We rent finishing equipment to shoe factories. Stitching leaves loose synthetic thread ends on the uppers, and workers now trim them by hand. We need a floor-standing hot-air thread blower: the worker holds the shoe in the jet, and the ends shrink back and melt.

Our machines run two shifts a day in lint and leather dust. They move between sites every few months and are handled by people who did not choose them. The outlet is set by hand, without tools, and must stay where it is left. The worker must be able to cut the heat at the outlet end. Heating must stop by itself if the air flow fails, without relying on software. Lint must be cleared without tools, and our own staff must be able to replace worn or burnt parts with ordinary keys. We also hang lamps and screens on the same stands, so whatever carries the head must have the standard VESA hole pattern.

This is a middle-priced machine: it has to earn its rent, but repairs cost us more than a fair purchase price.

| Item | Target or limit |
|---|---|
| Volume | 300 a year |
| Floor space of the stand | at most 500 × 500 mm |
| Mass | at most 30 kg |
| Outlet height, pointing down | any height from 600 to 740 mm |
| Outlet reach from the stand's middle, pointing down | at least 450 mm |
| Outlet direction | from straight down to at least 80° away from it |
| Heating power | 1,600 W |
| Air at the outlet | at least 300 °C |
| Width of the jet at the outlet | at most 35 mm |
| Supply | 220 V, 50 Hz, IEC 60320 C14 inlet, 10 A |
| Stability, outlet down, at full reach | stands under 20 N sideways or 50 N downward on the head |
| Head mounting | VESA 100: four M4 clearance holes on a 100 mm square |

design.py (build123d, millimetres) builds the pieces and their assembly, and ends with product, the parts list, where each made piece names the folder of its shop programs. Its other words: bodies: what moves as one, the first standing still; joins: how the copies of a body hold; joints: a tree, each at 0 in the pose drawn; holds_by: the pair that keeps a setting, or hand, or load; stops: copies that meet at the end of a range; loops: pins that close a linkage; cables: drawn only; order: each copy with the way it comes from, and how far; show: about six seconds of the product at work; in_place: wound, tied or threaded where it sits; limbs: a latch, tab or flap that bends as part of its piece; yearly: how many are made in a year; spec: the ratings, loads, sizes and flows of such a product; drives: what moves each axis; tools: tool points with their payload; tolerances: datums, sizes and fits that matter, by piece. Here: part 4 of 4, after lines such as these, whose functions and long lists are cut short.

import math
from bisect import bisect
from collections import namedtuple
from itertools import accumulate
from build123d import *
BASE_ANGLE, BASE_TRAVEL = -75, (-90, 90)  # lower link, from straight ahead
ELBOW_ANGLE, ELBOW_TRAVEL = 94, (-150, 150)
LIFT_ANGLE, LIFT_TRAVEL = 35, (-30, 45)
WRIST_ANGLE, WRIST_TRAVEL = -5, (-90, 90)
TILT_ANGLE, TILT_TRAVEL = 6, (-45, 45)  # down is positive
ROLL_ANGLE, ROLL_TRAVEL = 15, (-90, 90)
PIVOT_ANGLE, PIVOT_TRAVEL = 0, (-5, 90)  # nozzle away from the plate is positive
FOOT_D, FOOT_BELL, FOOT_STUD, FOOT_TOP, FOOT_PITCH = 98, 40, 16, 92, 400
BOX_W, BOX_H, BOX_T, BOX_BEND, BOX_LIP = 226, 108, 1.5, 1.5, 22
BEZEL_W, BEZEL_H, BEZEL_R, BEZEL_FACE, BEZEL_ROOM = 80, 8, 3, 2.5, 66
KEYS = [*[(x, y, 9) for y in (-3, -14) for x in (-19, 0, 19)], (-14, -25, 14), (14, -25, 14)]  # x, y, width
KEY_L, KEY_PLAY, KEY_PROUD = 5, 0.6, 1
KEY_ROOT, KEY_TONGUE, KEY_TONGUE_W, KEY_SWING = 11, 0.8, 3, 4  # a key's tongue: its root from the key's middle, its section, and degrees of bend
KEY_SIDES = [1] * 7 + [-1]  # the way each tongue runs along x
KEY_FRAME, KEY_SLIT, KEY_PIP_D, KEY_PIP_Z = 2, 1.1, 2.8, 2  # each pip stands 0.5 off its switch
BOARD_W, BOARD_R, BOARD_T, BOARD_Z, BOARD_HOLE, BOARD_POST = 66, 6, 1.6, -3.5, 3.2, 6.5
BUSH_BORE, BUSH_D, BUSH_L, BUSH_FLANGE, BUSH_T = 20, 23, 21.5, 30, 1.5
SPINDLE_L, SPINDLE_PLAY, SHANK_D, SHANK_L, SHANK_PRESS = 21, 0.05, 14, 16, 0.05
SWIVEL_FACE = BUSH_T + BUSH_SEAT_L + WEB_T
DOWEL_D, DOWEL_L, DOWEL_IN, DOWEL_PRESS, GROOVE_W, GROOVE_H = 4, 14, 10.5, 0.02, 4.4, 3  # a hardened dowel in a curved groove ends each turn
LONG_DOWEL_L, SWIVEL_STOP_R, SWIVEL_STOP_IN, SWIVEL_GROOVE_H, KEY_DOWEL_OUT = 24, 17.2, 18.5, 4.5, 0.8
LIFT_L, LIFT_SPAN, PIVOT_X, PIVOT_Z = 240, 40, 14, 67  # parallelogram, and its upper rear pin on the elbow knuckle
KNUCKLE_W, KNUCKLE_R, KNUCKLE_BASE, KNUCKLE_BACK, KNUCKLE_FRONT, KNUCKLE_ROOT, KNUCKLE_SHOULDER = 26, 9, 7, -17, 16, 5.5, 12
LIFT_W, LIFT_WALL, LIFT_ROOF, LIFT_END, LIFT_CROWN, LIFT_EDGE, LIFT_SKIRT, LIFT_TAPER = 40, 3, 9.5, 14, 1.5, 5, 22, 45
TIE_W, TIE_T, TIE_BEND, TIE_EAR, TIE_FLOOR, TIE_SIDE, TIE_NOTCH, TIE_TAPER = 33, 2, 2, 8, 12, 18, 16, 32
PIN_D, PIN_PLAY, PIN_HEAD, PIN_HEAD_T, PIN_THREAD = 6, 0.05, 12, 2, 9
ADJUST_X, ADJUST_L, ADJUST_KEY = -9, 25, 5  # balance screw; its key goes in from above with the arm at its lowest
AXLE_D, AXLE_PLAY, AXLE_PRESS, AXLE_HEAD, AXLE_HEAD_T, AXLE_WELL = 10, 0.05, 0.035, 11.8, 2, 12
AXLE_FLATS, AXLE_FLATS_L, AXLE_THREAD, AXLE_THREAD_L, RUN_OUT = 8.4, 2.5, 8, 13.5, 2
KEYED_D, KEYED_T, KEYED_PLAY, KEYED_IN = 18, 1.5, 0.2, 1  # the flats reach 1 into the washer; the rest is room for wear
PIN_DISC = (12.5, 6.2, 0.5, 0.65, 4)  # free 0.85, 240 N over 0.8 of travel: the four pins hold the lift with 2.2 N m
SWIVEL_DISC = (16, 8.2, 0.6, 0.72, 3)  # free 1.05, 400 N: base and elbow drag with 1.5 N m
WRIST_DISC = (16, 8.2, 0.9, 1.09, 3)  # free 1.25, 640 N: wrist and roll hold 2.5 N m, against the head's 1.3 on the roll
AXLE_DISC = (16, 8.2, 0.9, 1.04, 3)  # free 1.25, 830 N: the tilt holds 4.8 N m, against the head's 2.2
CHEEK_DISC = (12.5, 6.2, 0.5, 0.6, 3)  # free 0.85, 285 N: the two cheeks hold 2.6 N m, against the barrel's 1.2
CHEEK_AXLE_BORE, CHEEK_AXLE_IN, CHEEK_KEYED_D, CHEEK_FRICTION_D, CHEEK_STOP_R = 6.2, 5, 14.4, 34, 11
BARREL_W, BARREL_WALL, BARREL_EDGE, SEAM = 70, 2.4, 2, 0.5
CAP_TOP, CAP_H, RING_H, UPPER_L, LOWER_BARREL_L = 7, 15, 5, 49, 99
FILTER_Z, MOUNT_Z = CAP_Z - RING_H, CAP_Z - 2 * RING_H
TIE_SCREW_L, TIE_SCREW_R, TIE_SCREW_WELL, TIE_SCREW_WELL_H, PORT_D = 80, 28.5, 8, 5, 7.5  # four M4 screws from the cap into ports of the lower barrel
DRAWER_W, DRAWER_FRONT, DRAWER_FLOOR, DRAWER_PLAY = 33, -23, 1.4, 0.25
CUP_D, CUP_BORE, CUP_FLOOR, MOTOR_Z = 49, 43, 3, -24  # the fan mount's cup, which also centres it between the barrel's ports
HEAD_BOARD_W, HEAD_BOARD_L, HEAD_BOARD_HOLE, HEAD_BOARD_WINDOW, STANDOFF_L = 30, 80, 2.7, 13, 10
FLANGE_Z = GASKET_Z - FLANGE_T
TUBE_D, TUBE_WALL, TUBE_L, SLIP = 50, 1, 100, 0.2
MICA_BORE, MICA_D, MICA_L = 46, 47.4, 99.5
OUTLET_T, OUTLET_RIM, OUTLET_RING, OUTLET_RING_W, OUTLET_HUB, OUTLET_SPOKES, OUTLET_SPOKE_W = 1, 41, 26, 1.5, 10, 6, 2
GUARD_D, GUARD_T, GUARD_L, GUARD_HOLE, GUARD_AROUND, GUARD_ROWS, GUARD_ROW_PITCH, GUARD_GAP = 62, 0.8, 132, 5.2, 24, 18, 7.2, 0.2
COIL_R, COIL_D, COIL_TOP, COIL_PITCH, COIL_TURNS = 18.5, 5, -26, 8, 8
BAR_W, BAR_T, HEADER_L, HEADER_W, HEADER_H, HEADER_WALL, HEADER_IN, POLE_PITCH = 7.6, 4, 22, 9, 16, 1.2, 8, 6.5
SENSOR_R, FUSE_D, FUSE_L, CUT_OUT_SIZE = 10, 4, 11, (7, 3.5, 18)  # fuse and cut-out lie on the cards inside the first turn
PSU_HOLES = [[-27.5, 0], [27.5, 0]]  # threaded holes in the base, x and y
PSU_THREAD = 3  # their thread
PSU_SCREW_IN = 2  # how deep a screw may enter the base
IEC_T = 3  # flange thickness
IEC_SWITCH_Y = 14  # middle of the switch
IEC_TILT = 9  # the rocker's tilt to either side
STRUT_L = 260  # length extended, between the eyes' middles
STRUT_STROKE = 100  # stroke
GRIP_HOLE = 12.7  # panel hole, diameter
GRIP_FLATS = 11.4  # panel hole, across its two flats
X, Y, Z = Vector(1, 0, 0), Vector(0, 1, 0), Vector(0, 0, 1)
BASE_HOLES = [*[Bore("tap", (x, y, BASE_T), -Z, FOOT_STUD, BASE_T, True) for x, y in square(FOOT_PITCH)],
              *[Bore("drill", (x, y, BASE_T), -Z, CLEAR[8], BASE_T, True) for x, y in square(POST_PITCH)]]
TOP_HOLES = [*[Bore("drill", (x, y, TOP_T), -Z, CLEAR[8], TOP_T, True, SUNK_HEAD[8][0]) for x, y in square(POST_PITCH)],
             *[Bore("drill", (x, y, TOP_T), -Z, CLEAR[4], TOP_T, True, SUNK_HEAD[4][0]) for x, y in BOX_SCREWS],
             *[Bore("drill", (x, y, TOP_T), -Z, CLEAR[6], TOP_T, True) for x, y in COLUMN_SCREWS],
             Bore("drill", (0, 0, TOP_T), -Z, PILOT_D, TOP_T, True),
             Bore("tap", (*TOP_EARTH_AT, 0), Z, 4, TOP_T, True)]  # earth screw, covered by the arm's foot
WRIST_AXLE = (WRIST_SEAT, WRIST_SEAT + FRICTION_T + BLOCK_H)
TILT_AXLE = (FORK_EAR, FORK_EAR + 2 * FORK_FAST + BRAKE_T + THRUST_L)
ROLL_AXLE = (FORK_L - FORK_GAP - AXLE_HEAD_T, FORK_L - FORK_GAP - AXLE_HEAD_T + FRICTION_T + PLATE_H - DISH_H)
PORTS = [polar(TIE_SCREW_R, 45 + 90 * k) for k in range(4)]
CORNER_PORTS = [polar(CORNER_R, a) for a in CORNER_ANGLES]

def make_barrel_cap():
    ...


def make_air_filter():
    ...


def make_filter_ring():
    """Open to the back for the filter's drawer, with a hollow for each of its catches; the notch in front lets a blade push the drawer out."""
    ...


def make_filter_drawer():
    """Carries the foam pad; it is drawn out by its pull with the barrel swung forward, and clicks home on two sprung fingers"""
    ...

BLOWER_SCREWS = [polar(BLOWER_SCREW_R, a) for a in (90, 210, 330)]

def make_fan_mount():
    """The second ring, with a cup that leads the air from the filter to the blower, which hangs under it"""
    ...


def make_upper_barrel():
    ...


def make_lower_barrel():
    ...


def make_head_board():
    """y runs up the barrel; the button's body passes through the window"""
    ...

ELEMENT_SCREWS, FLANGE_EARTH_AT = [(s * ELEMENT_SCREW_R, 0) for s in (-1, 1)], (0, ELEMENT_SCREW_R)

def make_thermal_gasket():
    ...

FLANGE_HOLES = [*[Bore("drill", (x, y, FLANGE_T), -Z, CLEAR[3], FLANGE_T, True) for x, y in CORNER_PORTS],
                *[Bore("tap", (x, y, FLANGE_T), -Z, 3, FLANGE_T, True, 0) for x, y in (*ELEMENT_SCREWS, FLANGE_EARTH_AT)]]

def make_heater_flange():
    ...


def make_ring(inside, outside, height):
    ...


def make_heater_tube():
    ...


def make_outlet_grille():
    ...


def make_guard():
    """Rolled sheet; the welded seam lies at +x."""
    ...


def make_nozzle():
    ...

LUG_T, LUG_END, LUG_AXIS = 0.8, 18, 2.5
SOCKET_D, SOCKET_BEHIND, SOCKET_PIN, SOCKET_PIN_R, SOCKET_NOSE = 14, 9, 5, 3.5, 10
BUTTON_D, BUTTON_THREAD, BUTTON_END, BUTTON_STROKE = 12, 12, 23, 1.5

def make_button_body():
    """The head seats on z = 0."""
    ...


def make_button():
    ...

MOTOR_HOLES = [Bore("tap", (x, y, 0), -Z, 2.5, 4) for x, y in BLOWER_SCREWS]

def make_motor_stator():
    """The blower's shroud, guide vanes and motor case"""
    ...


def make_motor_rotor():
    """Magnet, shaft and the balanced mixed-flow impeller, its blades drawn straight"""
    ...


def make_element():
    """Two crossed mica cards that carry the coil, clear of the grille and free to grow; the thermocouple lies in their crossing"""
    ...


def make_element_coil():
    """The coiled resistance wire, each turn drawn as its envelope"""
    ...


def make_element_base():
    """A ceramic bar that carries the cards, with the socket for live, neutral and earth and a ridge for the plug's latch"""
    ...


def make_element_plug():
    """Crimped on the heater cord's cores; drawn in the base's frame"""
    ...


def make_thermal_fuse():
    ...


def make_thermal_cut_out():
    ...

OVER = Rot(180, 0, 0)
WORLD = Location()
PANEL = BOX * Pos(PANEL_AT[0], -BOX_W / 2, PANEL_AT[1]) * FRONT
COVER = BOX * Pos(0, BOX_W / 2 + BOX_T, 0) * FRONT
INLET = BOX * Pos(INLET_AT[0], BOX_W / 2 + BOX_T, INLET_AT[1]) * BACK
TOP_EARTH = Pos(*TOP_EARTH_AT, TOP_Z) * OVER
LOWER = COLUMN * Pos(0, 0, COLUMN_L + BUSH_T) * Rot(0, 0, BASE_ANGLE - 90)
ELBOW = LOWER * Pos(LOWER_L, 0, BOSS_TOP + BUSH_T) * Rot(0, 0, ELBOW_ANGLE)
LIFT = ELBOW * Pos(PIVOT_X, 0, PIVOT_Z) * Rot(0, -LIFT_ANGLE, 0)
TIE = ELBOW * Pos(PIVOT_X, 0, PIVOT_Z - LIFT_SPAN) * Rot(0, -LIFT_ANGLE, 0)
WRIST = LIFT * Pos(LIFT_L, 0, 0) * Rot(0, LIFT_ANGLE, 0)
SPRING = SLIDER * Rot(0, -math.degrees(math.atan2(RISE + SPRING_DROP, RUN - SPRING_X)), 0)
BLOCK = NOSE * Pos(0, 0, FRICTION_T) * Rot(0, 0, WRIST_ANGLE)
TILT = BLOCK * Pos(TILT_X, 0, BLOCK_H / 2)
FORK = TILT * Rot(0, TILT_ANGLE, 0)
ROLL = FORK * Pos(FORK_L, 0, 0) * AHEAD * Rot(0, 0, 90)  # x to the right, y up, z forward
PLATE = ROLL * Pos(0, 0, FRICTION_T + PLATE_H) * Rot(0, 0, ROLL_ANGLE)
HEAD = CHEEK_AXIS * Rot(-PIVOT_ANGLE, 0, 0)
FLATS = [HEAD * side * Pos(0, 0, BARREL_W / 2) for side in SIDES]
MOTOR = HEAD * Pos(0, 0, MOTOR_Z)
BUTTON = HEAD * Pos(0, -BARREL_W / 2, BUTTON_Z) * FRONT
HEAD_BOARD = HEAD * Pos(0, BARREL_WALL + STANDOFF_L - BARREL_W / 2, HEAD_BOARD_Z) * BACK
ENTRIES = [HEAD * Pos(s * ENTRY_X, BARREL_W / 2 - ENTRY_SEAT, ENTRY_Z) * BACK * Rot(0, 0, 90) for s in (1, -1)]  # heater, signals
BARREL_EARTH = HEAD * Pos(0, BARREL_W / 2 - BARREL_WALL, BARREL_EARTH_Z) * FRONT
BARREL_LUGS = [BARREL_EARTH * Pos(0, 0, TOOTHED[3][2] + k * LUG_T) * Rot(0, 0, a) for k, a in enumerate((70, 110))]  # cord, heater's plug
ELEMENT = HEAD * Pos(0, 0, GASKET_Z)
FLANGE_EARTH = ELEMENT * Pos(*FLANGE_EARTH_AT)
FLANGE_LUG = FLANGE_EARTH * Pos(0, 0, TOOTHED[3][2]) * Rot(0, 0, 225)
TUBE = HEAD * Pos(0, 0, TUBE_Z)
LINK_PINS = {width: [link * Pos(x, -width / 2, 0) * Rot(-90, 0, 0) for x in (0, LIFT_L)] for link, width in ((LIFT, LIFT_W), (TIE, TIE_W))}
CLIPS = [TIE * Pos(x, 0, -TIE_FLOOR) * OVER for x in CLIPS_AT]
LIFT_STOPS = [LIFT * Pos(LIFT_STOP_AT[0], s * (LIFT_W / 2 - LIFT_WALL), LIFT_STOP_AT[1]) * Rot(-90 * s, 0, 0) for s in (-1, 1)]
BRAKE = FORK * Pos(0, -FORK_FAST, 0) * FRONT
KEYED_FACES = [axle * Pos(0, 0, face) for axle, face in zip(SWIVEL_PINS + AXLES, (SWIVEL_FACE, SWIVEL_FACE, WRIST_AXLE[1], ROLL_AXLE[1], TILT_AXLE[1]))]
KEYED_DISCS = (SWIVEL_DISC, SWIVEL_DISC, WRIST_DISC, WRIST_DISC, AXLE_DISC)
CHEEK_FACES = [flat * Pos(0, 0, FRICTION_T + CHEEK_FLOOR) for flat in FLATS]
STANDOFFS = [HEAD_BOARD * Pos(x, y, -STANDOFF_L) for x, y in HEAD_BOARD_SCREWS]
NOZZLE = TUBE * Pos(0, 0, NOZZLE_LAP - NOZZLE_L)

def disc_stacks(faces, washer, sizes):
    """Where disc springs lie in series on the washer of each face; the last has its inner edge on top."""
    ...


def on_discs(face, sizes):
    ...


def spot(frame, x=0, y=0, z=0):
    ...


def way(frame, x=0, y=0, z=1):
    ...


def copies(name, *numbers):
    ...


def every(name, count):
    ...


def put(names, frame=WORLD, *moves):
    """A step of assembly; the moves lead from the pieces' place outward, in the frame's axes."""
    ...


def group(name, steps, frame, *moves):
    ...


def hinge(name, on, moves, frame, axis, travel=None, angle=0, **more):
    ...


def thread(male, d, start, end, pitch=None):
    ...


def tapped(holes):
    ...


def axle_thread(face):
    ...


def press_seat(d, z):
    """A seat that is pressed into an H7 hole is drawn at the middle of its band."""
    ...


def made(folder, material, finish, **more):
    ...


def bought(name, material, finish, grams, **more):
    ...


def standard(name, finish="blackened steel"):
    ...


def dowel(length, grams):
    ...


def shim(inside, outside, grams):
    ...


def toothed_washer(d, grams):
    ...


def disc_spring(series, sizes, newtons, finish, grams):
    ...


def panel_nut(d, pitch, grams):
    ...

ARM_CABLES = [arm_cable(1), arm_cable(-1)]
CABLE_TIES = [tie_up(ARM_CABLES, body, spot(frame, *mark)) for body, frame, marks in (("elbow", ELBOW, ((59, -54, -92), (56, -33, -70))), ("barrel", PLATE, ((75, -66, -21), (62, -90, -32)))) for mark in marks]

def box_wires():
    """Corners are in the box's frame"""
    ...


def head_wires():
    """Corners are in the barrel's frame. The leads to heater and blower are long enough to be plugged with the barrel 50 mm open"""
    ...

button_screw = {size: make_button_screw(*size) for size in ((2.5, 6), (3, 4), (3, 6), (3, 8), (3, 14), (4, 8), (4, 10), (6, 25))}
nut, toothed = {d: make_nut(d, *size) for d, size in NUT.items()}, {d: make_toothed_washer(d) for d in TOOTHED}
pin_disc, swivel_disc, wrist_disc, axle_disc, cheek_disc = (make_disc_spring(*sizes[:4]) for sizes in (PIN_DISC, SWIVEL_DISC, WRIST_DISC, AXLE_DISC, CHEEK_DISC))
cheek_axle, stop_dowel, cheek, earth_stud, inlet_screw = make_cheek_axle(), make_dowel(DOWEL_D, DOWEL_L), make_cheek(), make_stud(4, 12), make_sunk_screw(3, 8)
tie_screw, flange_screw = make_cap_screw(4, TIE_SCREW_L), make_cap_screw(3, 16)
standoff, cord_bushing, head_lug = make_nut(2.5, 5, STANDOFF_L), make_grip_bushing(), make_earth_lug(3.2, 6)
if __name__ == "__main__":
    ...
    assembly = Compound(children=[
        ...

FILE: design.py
        *[place * cheek_disc for place in disc_stacks(CHEEK_FACES, KEYED_T, CHEEK_DISC)],  # Cheek disc spring
        *[flat * Pos(0, 0, -CHEEK_AXLE_IN) * cheek_axle for flat in FLATS],  # Cheek axle
        *[on_discs(face, CHEEK_DISC) * button_screw[6, 25] for face in CHEEK_FACES],  # Tension screw
        HEAD * make_barrel_cap(),  # Barrel cap-1
        HEAD * make_filter_ring(),  # Filter ring-1
        HEAD * make_filter_drawer(),  # Filter drawer-1
        HEAD * Pos(0, 0, FILTER_Z + DRAWER_FLOOR) * make_air_filter(),  # Air filter-1
        HEAD * make_fan_mount(),  # Fan mount-1
        MOTOR * make_motor_stator(),  # Fan motor stator-1
        MOTOR * make_motor_rotor(),  # Fan motor rotor-1
        *[MOTOR * Pos(x, y, CUP_FLOOR) * button_screw[2.5, 6] for x, y in BLOWER_SCREWS],  # Motor screw
        HEAD * make_upper_barrel(),  # Upper barrel-1
        HEAD * make_lower_barrel(),  # Lower barrel-1
        *[HEAD * Pos(x, y, CAP_TOP - TIE_SCREW_WELL_H) * tie_screw for x, y in PORTS],  # Tie screw
        BUTTON * make_button_body(),  # Heat switch-1
        BUTTON * make_button(),  # Heat switch button-1
        BUTTON * Pos(0, 0, -BARREL_WALL) * OVER * nut[BUTTON_D],  # Switch nut-1
        HEAD_BOARD * make_head_board(),  # Head board-1
        *[place * standoff for place in STANDOFFS],  # Standoff
        *[place * Pos(0, 0, STANDOFF_L + BOARD_T) * button_screw[2.5, 6] for place in STANDOFFS],  # Standoff screw
        *[place * Pos(0, 0, -BARREL_WALL) * OVER * button_screw[2.5, 6] for place in STANDOFFS],  # Face screw
        *[place * cord_bushing for place in ENTRIES],  # Cord bushing
        ELEMENT * make_thermal_gasket(),  # Thermal gasket-1
        BARREL_EARTH * Pos(0, 0, -BARREL_WALL) * OVER * button_screw[3, 8],  # Barrel earth screw-1
        *[place * head_lug for place in (*BARREL_LUGS, FLANGE_LUG)],  # Head earth terminal
        *[place * toothed[3] for place in (BARREL_EARTH, FLANGE_EARTH)],  # Head earth washer
        BARREL_LUGS[-1] * Pos(0, 0, LUG_T) * nut[3],  # Head earth nut-1
        FLANGE_LUG * Pos(0, 0, LUG_T) * button_screw[3, 6],  # Heater earth screw-1
        HEAD * Pos(0, 0, FLANGE_Z) * make_heater_flange(),  # Heater flange-1
        *[HEAD * Pos(x, y, FLANGE_Z) * OVER * flange_screw for x, y in CORNER_PORTS],  # Flange screw
        TUBE * make_heater_tube(),  # Heater tube-1
        TUBE * make_ring(MICA_BORE, MICA_D, MICA_L),  # Mica sleeve-1
        ELEMENT * make_element_base(),  # Element base-1
        ELEMENT * make_element(),  # Heating element-1
        ELEMENT * make_element_coil(),  # Heating coil-1
        ELEMENT * Pos(SENSOR_R, 0, COIL_TOP) * make_thermal_fuse(),  # Thermal fuse-1
        ELEMENT * Pos(-SENSOR_R, 0, COIL_TOP) * make_thermal_cut_out(),  # Thermal cut-out-1
        *[ELEMENT * Pos(x, y, BAR_T) * button_screw[3, 8] for x, y in ELEMENT_SCREWS],  # Element screw
        ELEMENT * make_element_plug(),  # Element plug-1
        TUBE * Pos(0, 0, -OUTLET_T) * make_outlet_grille(),  # Outlet grille-1
        NOZZLE * make_nozzle(),  # Nozzle-1
        HEAD * Pos(0, 0, FLANGE_Z - GUARD_L) * Rot(0, 0, 90) * make_guard(),  # Guard-1
    ])

ALUMINIUM, EXTRUDED, STAINLESS, TURNED_STEEL = "aluminium 6061-T6", "aluminium 6063-T6", "stainless steel 304", "free-cutting steel 11SMnPb30"
BLACK, ANODISED = "#18181a paint", "#1c1c20 anodised"
FOOT = "levelling foot M16 x 50, steel bell 98 with rubber pad, 500 kg"
INLET_NAME = "IEC appliance inlet with switch and fuse, C14, 10 A, screwed"
GAS_SPRING = f"gas spring with eyes 6/15, stroke {STRUT_STROKE}, length {STRUT_L}, 200 N"
SSR_NAME, PSU_NAME = "solid state relay 25 A, 24 to 380 V AC, control 3 to 32 V DC", "enclosed power supply 24 V 25 W, 1.1 A, 78 x 51 x 28"
SSR_PARTS = [f"Solid state relay {part}-1" for part in ("base", "body", "terminals", "lamp")]
HEATER_PARTS = ["Element base-1", "Heating element-1", "Heating coil-1", "Thermal fuse-1", "Thermal cut-out-1"]
FAN_MOTOR = "brushless fan motor 42 x 38 with balanced impeller and shroud, driver, speed input and tacho, 24 V 20 W, 45000 rpm, 240 L/min at 1.5 kPa"
LARGE_WASHER = "large or penny washer ISO7093 M3, 9 x 0.8, zinc steel"
HEAT_SWITCH = "panel push button 12 mm, latching, flush, 2 A"
HEATER = "mica-card air heating element 220 V 1600 W with type K thermocouple, 150 C thermal cut-out and 216 C one-shot thermal fuse"
HEATER_PLUG, SIGNAL_PLUG = "circular angled cable plug, 3 poles, 250 V, 10 A", "circular angled cable plug, 6 poles, 60 V, 2 A"
SOCKET_THREAD = [thread(True, SOCKET_D, (0, 0, 0), (0, 0, -SOCKET_BEHIND), 1), thread(True, 12, (0, 0, 2), (0, 0, SOCKET_NOSE), 1)]
RING_THREAD = [thread(False, 12, (0, 0, 2.5), (0, 0, SOCKET_NOSE), 1)]
OUT = (0, 0, 20)


def key_limb(number, x, y, width, side):
    root, half = x + side * (KEY_ROOT - 0.1), (KEY_L + KEY_SLIT) / 2
    left, right = sorted((root, x - side * (width + KEY_SLIT) / 2))
    return {"name": f"key {number}", "of": "Key plate-1", "box": [[left, y - half, 0], [right, y + half, BEZEL_H + 2 * KEY_PROUD]],
            "at": spot(PANEL, root, y, BEZEL_H - BEZEL_FACE - KEY_FRAME + KEY_TONGUE / 2), "axis": way(PANEL, *(-side * Y)), "range": [0, KEY_SWING]}


def discs(name, sizes, number):
    """The copies in a joint's stack; the joints are counted from 1."""
    return copies(name, *range((number - 1) * sizes[4] + 1, number * sizes[4] + 1))


def pin_parts(number):
    return [f"Pin shim-{number}", *discs("Pin disc spring", PIN_DISC, number), f"Pin washer-{number}", f"Pin screw-{number}"]


def tension_parts(number):
    """1 to 5: base, elbow, wrist, roll, tilt."""
    name = ("Swivel", "Wrist", "Axle")[(number - 1) // 2] + " disc spring"
    return [f"Keyed washer-{number}", *discs(name, KEYED_DISCS[number - 1], 2 - number % 2), f"Tension nut-{number}"]


def cheek_parts(number):
    return [f"Cheek keyed washer-{number}", *discs("Cheek disc spring", CHEEK_DISC, number), f"Tension screw-{number}"]


def one_by_one(names, frame):
    return [put(name, frame, (0, 0, 30)) for name in names]


def pin_steps(pin, number, frame):
    return [put(pin, frame, (0, 0, -50)), *one_by_one(pin_parts(number), frame)]


def tension_steps(number):
    return one_by_one(tension_parts(number), KEYED_FACES[number - 1])


def bush_steps(name, link):
    return [put(every(f"{name} {kind}", 2), link, (0, s * 5, 0), (0, 0, 40 if link is TIE else -40)) for kind, s in (("bush", 1), ("sleeve", -1))]


def into_box(names, frame, *moves):
    """From its place along the moves, then up out of the open box."""
    return put(names, WORLD, *[way(frame, *move) for move in moves], (0, 0, BOX_H + 10))


def pose(seconds, *angles, fan):
    return {"move": {**dict(zip(("base", "elbow", "lift", "wrist", "tilt", "roll", "pivot"), angles)), "fan": fan, "mains switch": 2 * IEC_TILT, "heat switch": BUTTON_STROKE}, "seconds": seconds}


def under_lip(names, x, y):
    return put(names, WORLD, (0, 0, -4), (x, y, 0), (0, 0, 20))


product = {
    "name": "Floor-standing hot-air thread blower",
    "yearly": 300,
    "pieces": {
        "Base plate": made("base_plate", "mild steel S235", BLACK, threads=tapped(BASE_HOLES)),
        "Post": made("post", EXTRUDED, "aluminium"),
        "Top plate": made("top_plate", ALUMINIUM, ANODISED, threads=tapped(TOP_HOLES)),
        "Control box": made("control_box", "steel DC01", BLACK),
        "Rear cover": made("rear_cover", "steel DC01", BLACK),
        "Heat sink": made("heat_sink", EXTRUDED, "aluminium"),
        "Bezel": made("bezel", "PA12", "#b4b8c0 plastic"),
        "Display window": made("display_window", "acrylic", "#241c30 plastic"),
        "Overlay": made("overlay", "PET", "#34407c plastic"),
        "Key plate": made("key_plate", "PA12", "#dcdfe6 plastic"),
        "Control board": made("control_board", "FR4", "green plastic"),
        "Arm foot": made("arm_foot", ALUMINIUM, ANODISED),
        "Column": made("column", ALUMINIUM, ANODISED),
        "Swivel pin": made("swivel_pin", TURNED_STEEL, "blackened steel", threads=[axle_thread(SWIVEL_FACE)]),
        "Keyed washer": made("keyed_washer", STAINLESS, "stainless steel"),
        "Lower link": made("lower_link", "aluminium A356", BLACK),
        "Channel cover": made("channel_cover", "PA12", "#1b1b1e plastic"),
        "Elbow knuckle": made("elbow_knuckle", ALUMINIUM, ANODISED),
        "Spring slider": made("spring_slider", "brass C360", "brass"),
        "Lift link": made("lift_link", EXTRUDED, ANODISED),
        "Tie link": made("tie_link", "steel DC01", BLACK),
        "Lift pin": made("lift_pin", TURNED_STEEL, "blackened steel"),
        "Tie pin": made("tie_pin", TURNED_STEEL, "blackened steel"),
        "Lift stop": made("lift_stop", TURNED_STEEL, "blackened steel"),
        "Pivot cover": made("pivot_cover", "PA12", "#1b1b1e plastic"),
        "Lift bush": made("lift_bush", "acetal (POM)", "black plastic"),
        "Tie bush": made("tie_bush", "acetal (POM)", "black plastic"),
        "Lift sleeve": made("lift_sleeve", "acetal (POM)", "black plastic"),
        "Tie sleeve": made("tie_sleeve", "acetal (POM)", "black plastic"),
        "Cable clip": made("cable_clip", "PA12", "black plastic"),
        "Wrist knuckle": made("wrist_knuckle", ALUMINIUM, ANODISED),
        "Swivel block": made("swivel_block", ALUMINIUM, ANODISED),
        "Tilt fork": made("tilt_fork", ALUMINIUM, ANODISED),
        "Wrist axle": made("wrist_axle", TURNED_STEEL, "blackened steel", threads=[axle_thread(WRIST_AXLE[1])]),
        "Tilt axle": made("tilt_axle", TURNED_STEEL, "blackened steel", threads=[axle_thread(TILT_AXLE[1])]),
        "Roll axle": made("roll_axle", TURNED_STEEL, "blackened steel", threads=[axle_thread(ROLL_AXLE[1])]),
        "Brake plate": made("brake_plate", STAINLESS, "stainless steel"),
        "Thrust sleeve": made("thrust_sleeve", "brass C360", "brass"),
        "Head plate": made("head_plate", ALUMINIUM, ANODISED),
        "Friction washer": made("friction_washer", "phenolic laminate", "black plastic"),
        "Cheek washer": made("cheek_washer", "phenolic laminate", "black plastic"),
        "Cheek": made("cheek", ALUMINIUM, ANODISED),
        "Cheek axle": made("cheek_axle", TURNED_STEEL, "blackened steel"),
        "Cheek keyed washer": made("cheek_keyed_washer", STAINLESS, "stainless steel"),
        "Barrel cap": made("barrel_cap", ALUMINIUM, ANODISED),
        "Filter ring": made("filter_ring", "PA12", "#1b1b1e plastic"),
        "Filter drawer": made("filter_drawer", "PA12", "#1b1b1e plastic"),
        "Air filter": made("air_filter", "foam", "black rubber"),  # open-cell filter foam
        "Fan mount": made("fan_mount", "PA12", "#1b1b1e plastic"),
        "Upper barrel": made("upper_barrel", EXTRUDED, ANODISED),
        "Lower barrel": made("lower_barrel", EXTRUDED, ANODISED),
        "Head board": made("head_board", "FR4", "green plastic"),
        "Thermal gasket": made("thermal_gasket", "phenolic laminate", "black plastic"),
        "Heater flange": made("heater_flange", STAINLESS, "stainless steel", threads=tapped(FLANGE_HOLES)),
        "Heater tube": made("heater_tube", STAINLESS, "stainless steel"),
        "Outlet grille": made("outlet_grille", STAINLESS, "stainless steel"),
        "Nozzle": made("nozzle", STAINLESS, "stainless steel"),
        "Guard": made("guard", STAINLESS, "stainless steel"),
        "Foot pad": bought(FOOT, "rubber", "#2e2d29 rubber", 190),
        "Foot stud": bought(FOOT, "mild steel S235", "zinc steel", 95, threads=[thread(True, FOOT_STUD, (0, 0, FOOT_BELL + 6), (0, 0, FOOT_TOP))]),
        "Foot locknut": standard("ISO4035 M16", "zinc steel"),
        "Post screw": standard("ISO4762 M8x25"),
        "Top screw": standard("ISO10642 M8x25"),
        "Clinch nut": standard("CLINCH M4", "zinc steel"),
        "Box screw": standard("ISO10642 M4x12"),
        "Cover screw": standard("ISO7380 M4x8"),
        "Inlet screw": standard("ISO10642 M3x8"),
        "Inlet nut": standard("ISO4032 M3", "zinc steel"),  # set with thread lock
        "Floor screw": standard("ISO7380 M4x8"),
        "Heat sink screw": standard("ISO7380 M4x8"),
        "Relay nut": standard("ISO4032 M4", "zinc steel"),
        "Supply washer": bought(LARGE_WASHER, "mild steel S235", "zinc steel", 0.35),
        "Supply screw": standard("ISO7380 M3x4"),
        "Box earth stud": standard("STUD M4x12", "zinc steel"),
        "Box earth nut": standard("ISO4032 M4", "zinc steel"),
        "Box earth washer": toothed_washer(4, 0.12),
        "Top earth screw": standard("ISO7380 M4x8"),
        "Box earth terminal": bought("crimp ring terminal M4, bare, 0.5-1.5 mm2", "copper", "nickel", 0.9),
        "Solid state relay base": bought(SSR_NAME, "aluminium", "aluminium", 20.5),
        "Solid state relay body": bought(SSR_NAME, "white plastic, potted", "white plastic", 75),
        "Solid state relay terminals": bought(SSR_NAME, "brass, nickel plated", "nickel", 7.6),
        "Solid state relay lamp": bought(SSR_NAME, "clear red plastic", "red plastic", 0.01),
        "Safety relay": bought("flange-mount power relay, coil 24 V 0.9 W, one make contact 250 V 30 A", "PBT-GF30", "black plastic", 33),
        "Power supply": bought(PSU_NAME, "aluminium", "aluminium", 170, threads=[thread(False, PSU_THREAD, (x, y, 0), (x, y, PSU_SCREW_IN)) for x, y in PSU_HOLES]),
        "Power supply terminal cover": bought(PSU_NAME, "PC", "clear", 1),
        "Mains inlet": bought(INLET_NAME, "PA6", "black plastic", 28),
        "Mains switch rocker": bought(INLET_NAME, "PC", "red plastic", 1.5),
        "Heater socket": bought("circular panel socket 14 mm with two flats, 3 poles, 250 V, 10 A", "zinc", "nickel", 9, threads=SOCKET_THREAD),
        "Signal socket": bought("circular panel socket 14 mm with two flats, 6 poles, 60 V, 2 A", "zinc", "nickel", 9, threads=SOCKET_THREAD),
        "Socket nut": panel_nut(SOCKET_D, 1, 2),
        "Heater plug": bought(HEATER_PLUG, "PA6", "black plastic", 7),
        "Heater plug ring": bought(HEATER_PLUG, "zinc", "nickel", 6, threads=RING_THREAD),
        "Signal plug": bought(SIGNAL_PLUG, "PA6", "black plastic", 7),
        "Signal plug ring": bought(SIGNAL_PLUG, "zinc", "nickel", 6, threads=RING_THREAD),
        "Bezel insert": standard("INSERT M3x5", "brass"),
        "Bezel screw": standard("ISO7380 M3x6"),
        "Board screw": standard("TAPPING 2.9x9.5", "zinc steel"),
        "Column screw": standard("ISO4762 M6x25"),
        "Swivel stop": dowel(LONG_DOWEL_L, 2.4),
        "Swivel bush": bought(f"flanged plain bush {BUSH_BORE} x {BUSH_D} x {BUSH_L}, flange {BUSH_FLANGE}, plastic", "acetal (POM)", "black plastic", 3.8),
        "Swivel disc spring": disc_spring("B", SWIVEL_DISC, 410, "blackened steel", 0.7),
        "Tension nut": standard(f"ISO7040 M{AXLE_THREAD}", "zinc steel"),
        "Channel screw": standard("ISO7380 M3x8"),
        "Column tie": bought("cable tie 3.6 x 300, nylon, 180 N", "PA6", "black plastic", 0.9, flexible=True),
        "Cable tie": bought("cable tie 3.6 x 140, nylon, 180 N", "PA6", "black plastic", 0.4, flexible=True),
        "Lift stop screw": standard("ISO7380 M4x8", "zinc steel"),  # set with thread lock
        "Balance screw": standard(f"ISO4762 M5x{ADJUST_L}"),
        "Slider pin": standard(f"ISO2338 {PIN_D}x{KNUCKLE_W}", "steel"),
        "Gas spring rod": bought(GAS_SPRING, "steel C35", "chrome", 36),
        "Gas spring tube": bought(GAS_SPRING, "mild steel S235", "black paint", 70),
        "Pin shim": shim(PIN_D, 12, 0.33),
        "Pin disc spring": disc_spring("B", PIN_DISC, 293, "blackened steel", 0.36),
        "Pin washer": bought(LARGE_WASHER, "mild steel S235", "zinc steel", 0.35),
        "Pin screw": standard("ISO7380 M3x8"),  # set with thread lock
        "Clip nut": standard("CLINCH M3", "zinc steel"),
        "Clip screw": standard("ISO7380 M3x14", "zinc steel"),
        "Stop dowel": dowel(DOWEL_L, 1.4),
        "Washer dowel": dowel(DOWEL_L, 1.4),
        "Tilt stop": dowel(DOWEL_L, 1.4),
        "Wrist disc spring": disc_spring("A", WRIST_DISC, 1010, "zinc steel", 1.05),
        "Axle disc spring": disc_spring("A", AXLE_DISC, 1010, "zinc steel", 1.05),
        "Cheek screw": standard("ISO7380 M4x10"),
        "Cheek disc spring": disc_spring("B", CHEEK_DISC, 293, "blackened steel", 0.36),
        "Tension screw": bought("button head screw M6 x 25, ISO 7380, 10.9, with nylon locking patch", "alloy steel 42CrMo4", "blackened steel", 6.5, threads=[thread(True, 6, (0, 0, 0), (0, 0, -25))]),
        "Fan motor stator": bought(FAN_MOTOR, "aluminium", "aluminium", 62, threads=[thread(False, 2.5, h.at, Vector(h.at) - Z * h.depth) for h in MOTOR_HOLES]),
        "Fan motor rotor": bought(FAN_MOTOR, "aluminium", "aluminium", 13),
        "Motor screw": standard("ISO7380 M2.5x6"),  # set with thread lock
        "Tie screw": standard(f"ISO4762 M4x{TIE_SCREW_L}"),  # set with thread lock
        "Flange screw": standard("ISO4762 M3x16", "stainless steel"),
        "Element screw": standard("ISO7380 M3x8", "stainless steel"),
        "Heater earth screw": standard("ISO7380 M3x6", "stainless steel"),
        "Heat switch": bought(HEAT_SWITCH, STAINLESS, "stainless steel", 6, threads=[thread(True, BUTTON_D, (0, 0, 0), (0, 0, -BUTTON_THREAD), 0.75)]),
        "Heat switch button": bought(HEAT_SWITCH, STAINLESS, "stainless steel", 1),
        "Switch nut": panel_nut(BUTTON_D, 0.75, 1.4),
        "Standoff": bought(f"hexagon standoff M2.5 x {STANDOFF_L}, female-female, 5 across flats, brass", "brass C360", "brass", 1.4, threads=[thread(False, 2.5, (0, 0, 0), (0, 0, STANDOFF_L))]),
        "Standoff screw": standard("ISO7380 M2.5x6"),
        "Face screw": standard("ISO7380 M2.5x6"),
        "Cord bushing": bought(f"strain relief bushing, hole {GRIP_HOLE} x {GRIP_FLATS}, round cord 7.2", "PA6", "black plastic", 1.6),
        "Barrel earth screw": standard("ISO7380 M3x8", "stainless steel"),
        "Head earth washer": toothed_washer(3, 0.06),
        "Head earth nut": standard("ISO4032 M3", "stainless steel"),
        "Head earth terminal": bought("crimp ring terminal M3, bare, 0.5-1.5 mm2", "copper", "nickel", 0.7),
        "Mica sleeve": bought(f"mica tube {MICA_D} x {MICA_BORE} x {MICA_L}", "mica", "#b9ad94 ceramic", 22),
        "Element base": bought(HEATER, "steatite ceramic", "white ceramic", 10),
        "Heating element": bought(HEATER, "mica", "#b9ad94 ceramic", 13),
        "Heating coil": bought(HEATER, "nichrome", "steel", 14),
        "Thermal fuse": bought(HEATER, "nickel-plated steel", "nickel", 1),
        "Thermal cut-out": bought(HEATER, "nickel-plated steel", "nickel", 1.8),
        "Element plug": bought("crimp plug, 3 poles, keyed, with latch, 250 V, 10 A", "PPS-GF40", "black plastic", 4),
    },
    "bodies": {
        "stand": ["Base plate-1"],
        "mains rocker": ["Mains switch rocker-1"],
        "lower link": ["Lower link-1", *every("Swivel bush", 2), *every("Swivel stop", 2), "Channel cover-1", *every("Channel screw", 4)],
        "elbow": ["Elbow knuckle-1", "Swivel pin-2", *tension_parts(2), "Spring slider-1", "Balance screw-1", "Slider pin-1", *copies("Cable tie", 1, 2)],
        "lift link": ["Lift link-1", *every("Lift bush", 2), *every("Lift sleeve", 2), *every("Lift pin", 2), *pin_parts(1), *pin_parts(2), *every("Lift stop", 2), *every("Lift stop screw", 2), "Pivot cover-1"],
        "tie link": ["Tie link-1", *every("Tie bush", 2), *every("Tie sleeve", 2), *every("Tie pin", 2), *pin_parts(3), *pin_parts(4), *every("Cable clip", 2), *every("Clip nut", 2), *every("Clip screw", 2)],
        "spring rod": ["Gas spring rod-1"],
        "spring tube": ["Gas spring tube-1"],
        "wrist": ["Wrist knuckle-1", "Stop dowel-1", "Friction washer-1", "Wrist axle-1", *tension_parts(3)],
        "block": ["Swivel block-1", "Tilt stop-1", *copies("Friction washer", 2, 3)],
        "fork": ["Tilt fork-1", "Tilt axle-1", "Brake plate-1", "Thrust sleeve-1", *tension_parts(5), "Stop dowel-2", "Friction washer-4", "Roll axle-1", *tension_parts(4)],
        "plate": ["Head plate-1", *every("Cheek", 2), *every("Cheek screw", 4)],
        "barrel": ["Barrel cap-1", "Stop dowel-3", "Washer dowel-1", *every("Cheek washer", 2), *every("Cheek axle", 2), *cheek_parts(1), *cheek_parts(2), "Filter ring-1", "Filter drawer-1", "Air filter-1",
                   "Fan mount-1", "Fan motor stator-1", *every("Motor screw", 3), "Upper barrel-1", "Lower barrel-1", *every("Tie screw", 4), "Heat switch-1", "Switch nut-1",
                   "Head board-1", *every("Standoff", 4), *every("Standoff screw", 4), *every("Face screw", 4), *every("Cord bushing", 2), *copies("Cable tie", 3, 4),
                   "Barrel earth screw-1", "Head earth nut-1", "Heater earth screw-1", *every("Head earth washer", 2), *every("Head earth terminal", 3), "Thermal gasket-1", *every("Flange screw", 4),
                   "Heater flange-1", "Heater tube-1", "Mica sleeve-1", *HEATER_PARTS, *every("Element screw", 2), "Element plug-1", "Outlet grille-1", "Nozzle-1", "Guard-1"],
        "fan": ["Fan motor rotor-1"],
        "button": ["Heat switch button-1"],
    },
    "joins": [
        *[[copy, "Control box-1", "press"] for copy in every("Clinch nut", 10)],
        ["Box earth stud-1", "Control box-1", "press"],
        ["Box earth stud-2", "Rear cover-1", "press"],
        *[[copy, "Bezel-1", "press"] for copy in every("Bezel insert", 4)],  # knurled, and melted in with a hot tip
        *[[copy, "Bezel-1", "glue"] for copy in ("Display window-1", "Overlay-1", "Key plate-1")],
        *[[copy, seat, "press"] for copy, seat in zip(every("Swivel pin", 2), ("Column-1", "Elbow knuckle-1"))],
        *[[copy, "Lower link-1", "press"] for copy in every("Swivel bush", 2) + every("Swivel stop", 2)],
        ["Slider pin-1", "Spring slider-1", "press"],
        *[[copy, f"{link} link-1", "press"] for link in ("Lift", "Tie") for copy in every(f"{link} bush", 2)],
        *[[copy, "Tie link-1", "press"] for copy in every("Clip nut", 2)],
        *[[copy, seat, "press"] for copy, seat in zip(every("Stop dowel", 3), ("Wrist knuckle-1", "Tilt fork-1", "Barrel cap-1"))],
        ["Tilt stop-1", "Swivel block-1", "press"],
        ["Washer dowel-1", "Barrel cap-1", "press"],
        ["Wrist axle-1", "Wrist knuckle-1", "press"],
        *[[copy, "Tilt fork-1", "press"] for copy in ("Tilt axle-1", "Roll axle-1")],
        *[[copy, "Barrel cap-1", "press"] for copy in every("Cheek axle", 2)],
        *[[copy, "Swivel block-1", "glue"] for copy in copies("Friction washer", 2, 3)],
        ["Pivot cover-1", "Lift pin-1", "glue"],
        ["Column tie-1", "Column-1", "tie"],
        ["Filter drawer-1", "Filter ring-1", "snap"],
        ["Element plug-1", "Element base-1", "snap"],
        *[[copy, "Lower barrel-1", "snap"] for copy in every("Cord bushing", 2)],
        *[[copy, "Heater tube-1", "weld"] for copy in ("Heater flange-1", "Outlet grille-1", "Nozzle-1")],
        ["Guard-1", "Heater flange-1", "weld"],
    ],
    "tolerances": {
        "Swivel pin": press_seat(SHANK_D + SHANK_PRESS, -SHANK_L / 2),
        **{f"{name} axle": press_seat(AXLE_D + AXLE_PRESS, seat / 2) for name, seat in (("Wrist", WRIST_AXLE[0]), ("Tilt", TILT_AXLE[0]), ("Roll", ROLL_AXLE[0]), ("Cheek", CHEEK_AXLE_IN))},
    },

    "joints": [
        hinge("base", "stand", "lower link", LOWER, Z, BASE_TRAVEL, BASE_ANGLE, holds_by=["Swivel bush-1", "Column-1"]),
        hinge("elbow", "lower link", "elbow", ELBOW, Z, ELBOW_TRAVEL, ELBOW_ANGLE, holds_by=["Swivel bush-2", "Elbow knuckle-1"]),
        hinge("lift", "elbow", "lift link", LIFT, -Y, LIFT_TRAVEL, LIFT_ANGLE, holds_by=["Lift bush-1", "Elbow knuckle-1"]),
        hinge("tie", "elbow", "tie link", TIE, -Y),
        hinge("level", "tie link", "wrist", TIE * Pos(LIFT_L, 0, 0), -Y),
        # The gas spring's two eyes turn on the slider's pin and on the lift link's front pin.
        hinge("spring eye", "elbow", "spring rod", SPRING, -Y),
        {"name": "spring stroke", "type": "slide", "on": "spring rod", "moves": "spring tube", "at": spot(SPRING), "axis": way(SPRING, *X)},
        hinge("wrist", "wrist", "block", BLOCK, Z, WRIST_TRAVEL, WRIST_ANGLE, holds_by=["Friction washer-1", "Swivel block-1"]),
        hinge("tilt", "block", "fork", FORK, Y, TILT_TRAVEL, TILT_ANGLE, holds_by=["Friction washer-2", "Tilt fork-1"]),
        hinge("roll", "fork", "plate", PLATE, Z, ROLL_TRAVEL, ROLL_ANGLE, holds_by=["Friction washer-4", "Head plate-1"]),
        hinge("pivot", "plate", "barrel", HEAD, -X, PIVOT_TRAVEL, PIVOT_ANGLE, holds_by=["Cheek washer-1", "Cheek-1"]),
        hinge("fan", "barrel", "fan", MOTOR, Z),
        {"name": "heat switch", "type": "slide", "on": "barrel", "moves": "button", "at": spot(BUTTON), "axis": way(BUTTON, *-Z), "range": [0, BUTTON_STROKE], "holds_by": ["Heat switch-1", "Heat switch button-1"]},
        hinge("mains switch", "stand", "mains rocker", INLET * Pos(0, IEC_SWITCH_Y, IEC_T - 1), Y, (0, 2 * IEC_TILT), holds_by=["Mains inlet-1", "Mains switch rocker-1"]),
    ],
    "limbs": [key_limb(k + 1, *key, KEY_SIDES[k]) for k, key in enumerate(KEYS)],
    "loops": [{"between": [body, "lift link"], "at": spot(WRIST), "axis": way(WRIST, *Y)} for body in ("wrist", "spring tube")],
    "stops": [{"joint": joint, "at": end - angle, "between": list(pair)} for joint, travel, angle, pair in (
        ("base", BASE_TRAVEL, BASE_ANGLE, ("Swivel stop-1", "Column-1")), ("elbow", ELBOW_TRAVEL, ELBOW_ANGLE, ("Swivel stop-2", "Elbow knuckle-1")),
        ("lift", LIFT_TRAVEL, LIFT_ANGLE, ("Lift stop-1", "Tie link-1")),
        ("wrist", WRIST_TRAVEL, WRIST_ANGLE, ("Stop dowel-1", "Swivel block-1")), ("tilt", TILT_TRAVEL, TILT_ANGLE, ("Tilt stop-1", "Tilt fork-1")),
        ("roll", ROLL_TRAVEL, ROLL_ANGLE, ("Stop dowel-2", "Head plate-1")), ("pivot", PIVOT_TRAVEL, PIVOT_ANGLE, ("Stop dowel-3", "Cheek-1"))) for end in travel],
    "drives": [{"joint": "fan", "by": ["Fan motor stator-1", "Fan motor rotor-1"], "rated": 0.003, "peak": 0.005, "speed": 45000 * 6}],
    "tools": [{"on": "Nozzle-1", "at": spot(NOZZLE), "payload_kg": 0}],  # the arm carries only its own head; the operator holds the shoe
    # 220 V AC, 7.4 A: C14 inlet, 10 A fuse, two-pole switch. Live: safety relay, solid-state relay, heater cord, element plug, one-shot 216 C thermal fuse, 150 C cut-out, 1600 W coil; neutral returns
    # in the same cord, a sheathed silicone H05SS-F 3G1.0 of 7 mm, rated 10 A. Fuse and cut-out lie inside the coil's first turn: the air keeps them cool, and the coil's glow opens them at any angle when it fails.
    # Earth: inlet to the box's stud, and from there to supply, top plate, rear cover and, by the heater cord, to the barrel's screw; on through the element plug to a screw in the welded hot end.
    # 24 V DC, 1.1 A: enclosed supply. It feeds the control board, the safety relay's coil (40 mA) and, by the signal cable, the blower (0.83 A, its driver in the motor).
    # 5 V DC, 0.5 A: converter on the control board. It feeds controller, display, keys and the solid-state relay's input. The head board regulates 5 V of its own for the thermocouple amplifier.
    # Signal cable, six cores: 0 V, 24 V, fan speed, fan tacho, temperature, heat switch. The heat switch lies in the safety relay's coil circuit, so it cuts the heat by itself,
    # and so does an interlock that needs no program: it drops the relay a tenth of a second after the tacho's last pulse, or when the air passes 500 C.
    "cables": [*ARM_CABLES, *box_wires(), *head_wires()],
    "order": [
        put("Base plate-1"),
        *[step for n in range(1, 5) for step in group(f"foot {n}", [put([f"Foot pad-{n}", f"Foot stud-{n}"]), put(f"Foot locknut-{n}", WORLD, (0, 0, 50))], WORLD, (0, 0, -40))],
        put(every("Post", 4), WORLD, OUT),
        put(every("Post screw", 4), WORLD, (0, 0, -30)),
        *group("deck", [
            put("Top plate-1"),
            put("Arm foot-1", WORLD, OUT),
            *group("column", [put("Column-1"), put("Swivel pin-1", WORLD, OUT)], WORLD, (0, 0, 30)),
            put(every("Column screw", 3), WORLD, (0, 0, -30)),
            *[put(copy, TOP_EARTH, OUT) for copy in ("Box earth washer-3", "Box earth terminal-7", "Top earth screw-1")],
            *group("box", [
                put("Control box-1"),
                *[under_lip(copies("Clinch nut", n, n + 3), *inward) for n, inward in ((1, (20, 0)), (2, (-20, 0)), (3, (0, -20)))],
                into_box(copies("Clinch nut", 7, 8, 9, 10), COVER, (0, 0, 30)),
                *group("controller", [
                    put("Bezel-1"),
                    put(every("Bezel insert", 4), PANEL, (0, 0, -15)),
                    put("Display window-1", PANEL, OUT),
                    put("Overlay-1", PANEL, OUT),
                    put("Key plate-1", PANEL, (0, 0, -20)),
                    put("Control board-1", PANEL, (0, 0, -20)),
                    put(every("Board screw", 4), PANEL, (0, 0, -15))], PANEL, (0, 0, 30)),
                into_box(every("Bezel screw", 4), PANEL, (0, 0, -25)),
                put(["Heater socket-1", "Signal socket-1"], PANEL, OUT),
                into_box(every("Socket nut", 2), PANEL, (0, 0, -20)),
                *group("heater relay", [put("Heat sink-1"), put(SSR_PARTS, WORLD, OUT), put(every("Heat sink screw", 2), WORLD, (0, 0, 35))], WORLD, (25, 0, 0), (0, 0, BOX_H + 10)),
                into_box("Safety relay-1", WORLD),
                put(every("Floor screw", 4), WORLD, (0, 0, -15)),
                into_box(every("Relay nut", 2), WORLD),
                into_box(["Power supply-1", "Power supply terminal cover-1"], WORLD, (-15, 0, 0)),
                put(every("Supply washer", 2), WORLD, (0, 0, -15)),
                put([*every("Supply screw", 2), "Box earth stud-1"], WORLD, (0, 0, -15)),
                *[into_box(copy, WORLD) for copy in (*every("Box earth terminal", 5), "Box earth washer-1", "Box earth nut-1")]], WORLD, (0, 0, -30)),
            put(every("Box screw", 6), WORLD, OUT)], WORLD, (0, 0, BOX_H + 10)),
        put(every("Top screw", 4), WORLD, (0, 0, 30)),
        *group("rear cover", [
            put("Rear cover-1"),
            put("Box earth stud-2", INLET, OUT),
            put(["Mains inlet-1", "Mains switch rocker-1"], INLET, (0, 0, 40)),
            put(every("Inlet screw", 2), INLET, OUT),
            *one_by_one([every("Inlet nut", 2), "Box earth terminal-6", "Box earth washer-2", "Box earth nut-2"], COVER)], INLET, (0, 0, 45)),
        put(every("Cover screw", 4), INLET, OUT),
        *group("lower link", [
            put("Lower link-1"),
            *[put(f"{name}-{n}", LOWER, (0, 0, out)) for n, out in ((1, -25), (2, 25)) for name in ("Swivel stop", "Swivel bush")]], WORLD, (0, 0, 35)),
        *tension_steps(1),
        *group("lift", [
            put("Elbow knuckle-1"),
            put("Swivel pin-2", WORLD, (0, 0, -40)),
            *group("slider", [put("Spring slider-1"), put("Balance screw-1", WORLD, (0, 0, 25))], ELBOW, (45, 0, 0)),
            put(["Gas spring rod-1", "Gas spring tube-1"], ELBOW, (30, 0, 0)),
            put("Slider pin-1", ELBOW, (0, -30, 0)),
            *group("wrist knuckle", [put("Wrist knuckle-1"), put("Wrist axle-1", WORLD, (0, 0, -65)), put("Stop dowel-1", WORLD, (0, 0, 40))], WRIST, (30, 0, 0)),
            *group("lift link", [
                put("Lift link-1"),
                *bush_steps("Lift", LIFT),
                *[step for n, place in enumerate(LIFT_STOPS, 1) for step in (put(f"Lift stop-{n}", LIFT, (0, 15 - 10 * n, 0), (0, 0, -35)), put(f"Lift stop screw-{n}", place, OUT))]], LIFT, (0, 0, 50)),
            # With the slider at its lowest and the link at its highest the gas spring is slack, and its eye is reached from below; the lift pins go in and come out so.
            *pin_steps("Lift pin-1", 1, LINK_PINS[LIFT_W][0]),
            *pin_steps("Lift pin-2", 2, LINK_PINS[LIFT_W][1]),
            put("Pivot cover-1", LIFT, (0, -15, 0)),
            *group("tie link", [put("Tie link-1"), put(every("Clip nut", 2), TIE, (0, 0, 40)), *bush_steps("Tie", TIE)], TIE, (0, 0, -50)),
            *pin_steps("Tie pin-1", 3, LINK_PINS[TIE_W][0]),
            *pin_steps("Tie pin-2", 4, LINK_PINS[TIE_W][1])], WORLD, (0, 0, 45)),
        *tension_steps(2),
        put("Friction washer-1", WORLD, (0, 0, 50)),
        *group("tilt", [
            put("Swivel block-1"),
            put("Tilt stop-1", TILT, (0, 20, 0)),
            put("Friction washer-2", TILT, (0, 20, 0)),
            put("Friction washer-3", BRAKE, OUT),
            *group("fork", [put("Tilt fork-1"), put("Roll axle-1", ROLL, (0, 0, -65)), put("Stop dowel-2", ROLL, OUT)], FORK, (35, 0, 0)),
            put("Brake plate-1", FORK, (0, 0, 30)),
            put("Thrust sleeve-1", BRAKE, OUT),
            put("Tilt axle-1", BRAKE, (0, 0, -50)),
            *tension_steps(5)], WORLD, (0, 0, 50)),
        *tension_steps(3),
        put("Friction washer-4", ROLL, (0, 0, 30)),
        put("Head plate-1", ROLL, (0, 0, 30)),
        *tension_steps(4),
        *group("head", [
            put("Lower barrel-1"),
            put("Barrel earth screw-1", HEAD, (0, 15, 0)),
            *[put(copy, HEAD, (0, -10, 0), (0, 0, -45)) for copy in ("Head earth washer-1", *every("Head earth terminal", 2), "Head earth nut-1")],
            put(["Heat switch-1", "Heat switch button-1"], BUTTON, (0, 0, 30)),
            put("Switch nut-1", HEAD, (0, 25, 0), (0, 0, -50)),
            *group("head board", [put("Head board-1"), put(every("Standoff", 4), HEAD_BOARD, (0, 0, -15)), put(every("Standoff screw", 4), HEAD_BOARD, OUT)], HEAD, (0, 12, 0), (0, 0, 100)),
            put(every("Face screw", 4), BUTTON, OUT),
            put(every("Cord bushing", 2), ENTRIES[0], OUT),
            # Both cables are threaded into the barrel with their contacts crimped on, and get their plug housings inside it.
            # The blower's lead, and later the heater's two, are plugged at the barrel's open mouth before it is shut.
            put("Upper barrel-1", HEAD, (0, 0, 30)),
            *group("fan", [put("Fan mount-1"), put(["Fan motor stator-1", "Fan motor rotor-1"], HEAD, (0, 0, -20)), put(every("Motor screw", 3), HEAD, (0, 0, 30))], HEAD, (0, 0, 50)),
            put("Filter ring-1", HEAD, OUT),
            *group("cap", [
                put("Barrel cap-1"),
                *[put([f"Cheek axle-{n}", pin], flat, OUT) for n, (pin, flat) in enumerate(zip(("Stop dowel-3", "Washer dowel-1"), FLATS), 1)]], HEAD, OUT),
            put(every("Tie screw", 4), HEAD, (0, 0, TIE_SCREW_L + 10)),
            *group("filter", [put("Filter drawer-1"), put("Air filter-1", HEAD, OUT)], HEAD, (0, 65, 0)),
            *group("hot end", [
                put("Heater tube-1"),
                put("Heater flange-1", HEAD, OUT),
                put("Outlet grille-1", HEAD, (0, 0, -20)),
                put("Nozzle-1", HEAD, (0, 0, -20)),
                put("Guard-1", HEAD, (0, 0, -140)),
                put("Mica sleeve-1", HEAD, (0, 0, TUBE_L + 5)),
                put(HEATER_PARTS, HEAD, (0, 0, TUBE_L)),
                *one_by_one([every("Element screw", 2), "Head earth washer-2", "Head earth terminal-3", "Heater earth screw-1", "Thermal gasket-1", "Element plug-1"], HEAD)], HEAD, (0, 0, -50)),
            put(every("Flange screw", 4), HEAD, (0, 0, -20)),
            *[step for n, flat in enumerate(FLATS, 1) for step in one_by_one([f"Cheek washer-{n}", f"Cheek-{n}", *cheek_parts(n)], flat)]], PLATE, (0, 0, 30)),
        put(every("Cheek screw", 4), PLATE, (0, 0, -15)),
        # The cables are laid under the tie link and into the lower link's channel.
        put(every("Cable clip", 2), CLIPS[0], OUT),
        put(every("Clip screw", 2), CLIPS[0], OUT),
        put("Channel cover-1", WORLD, (0, 0, -20)),
        put(every("Channel screw", 4), WORLD, (0, 0, -20)),
        put(["Heater plug-1", "Heater plug ring-1"], PANEL, OUT),
        put(["Signal plug-1", "Signal plug ring-1"], PANEL, OUT),
        {"put": ["Column tie-1", *every("Cable tie", len(CABLE_TIES))], "in_place": "tied"},
    ],
    "show": [
        pose(0.3, 0, 0, 0, 0, 0, 0, 0, fan=0),
        pose(1.4, 40, -35, 0, 20, 0, -ROLL_ANGLE, 0, fan=720),
        pose(1.5, 55, -35, -40, 20, -15, -ROLL_ANGLE, 30, fan=2160),
        pose(1.3, 40, -20, -25, -25, -15, 10, 50, fan=3600),
        pose(1.5, 0, 0, 0, 0, 0, 0, 0, fan=5040),
    ],
    "spec": {
        "grams": 24500,
        "volts": 220, "watts": 1600, "hot": {"Heating element-1": 450, "Heating coil-1": 700},
        "mates": [["Head plate-1", "VESA 100"]],
        "flows": [{"of": "air", "bar": 0.015, "in": spot(HEAD, z=CAP_TOP - 1), "out": spot(NOZZLE, z=2), "bore": 3}],
    },
}
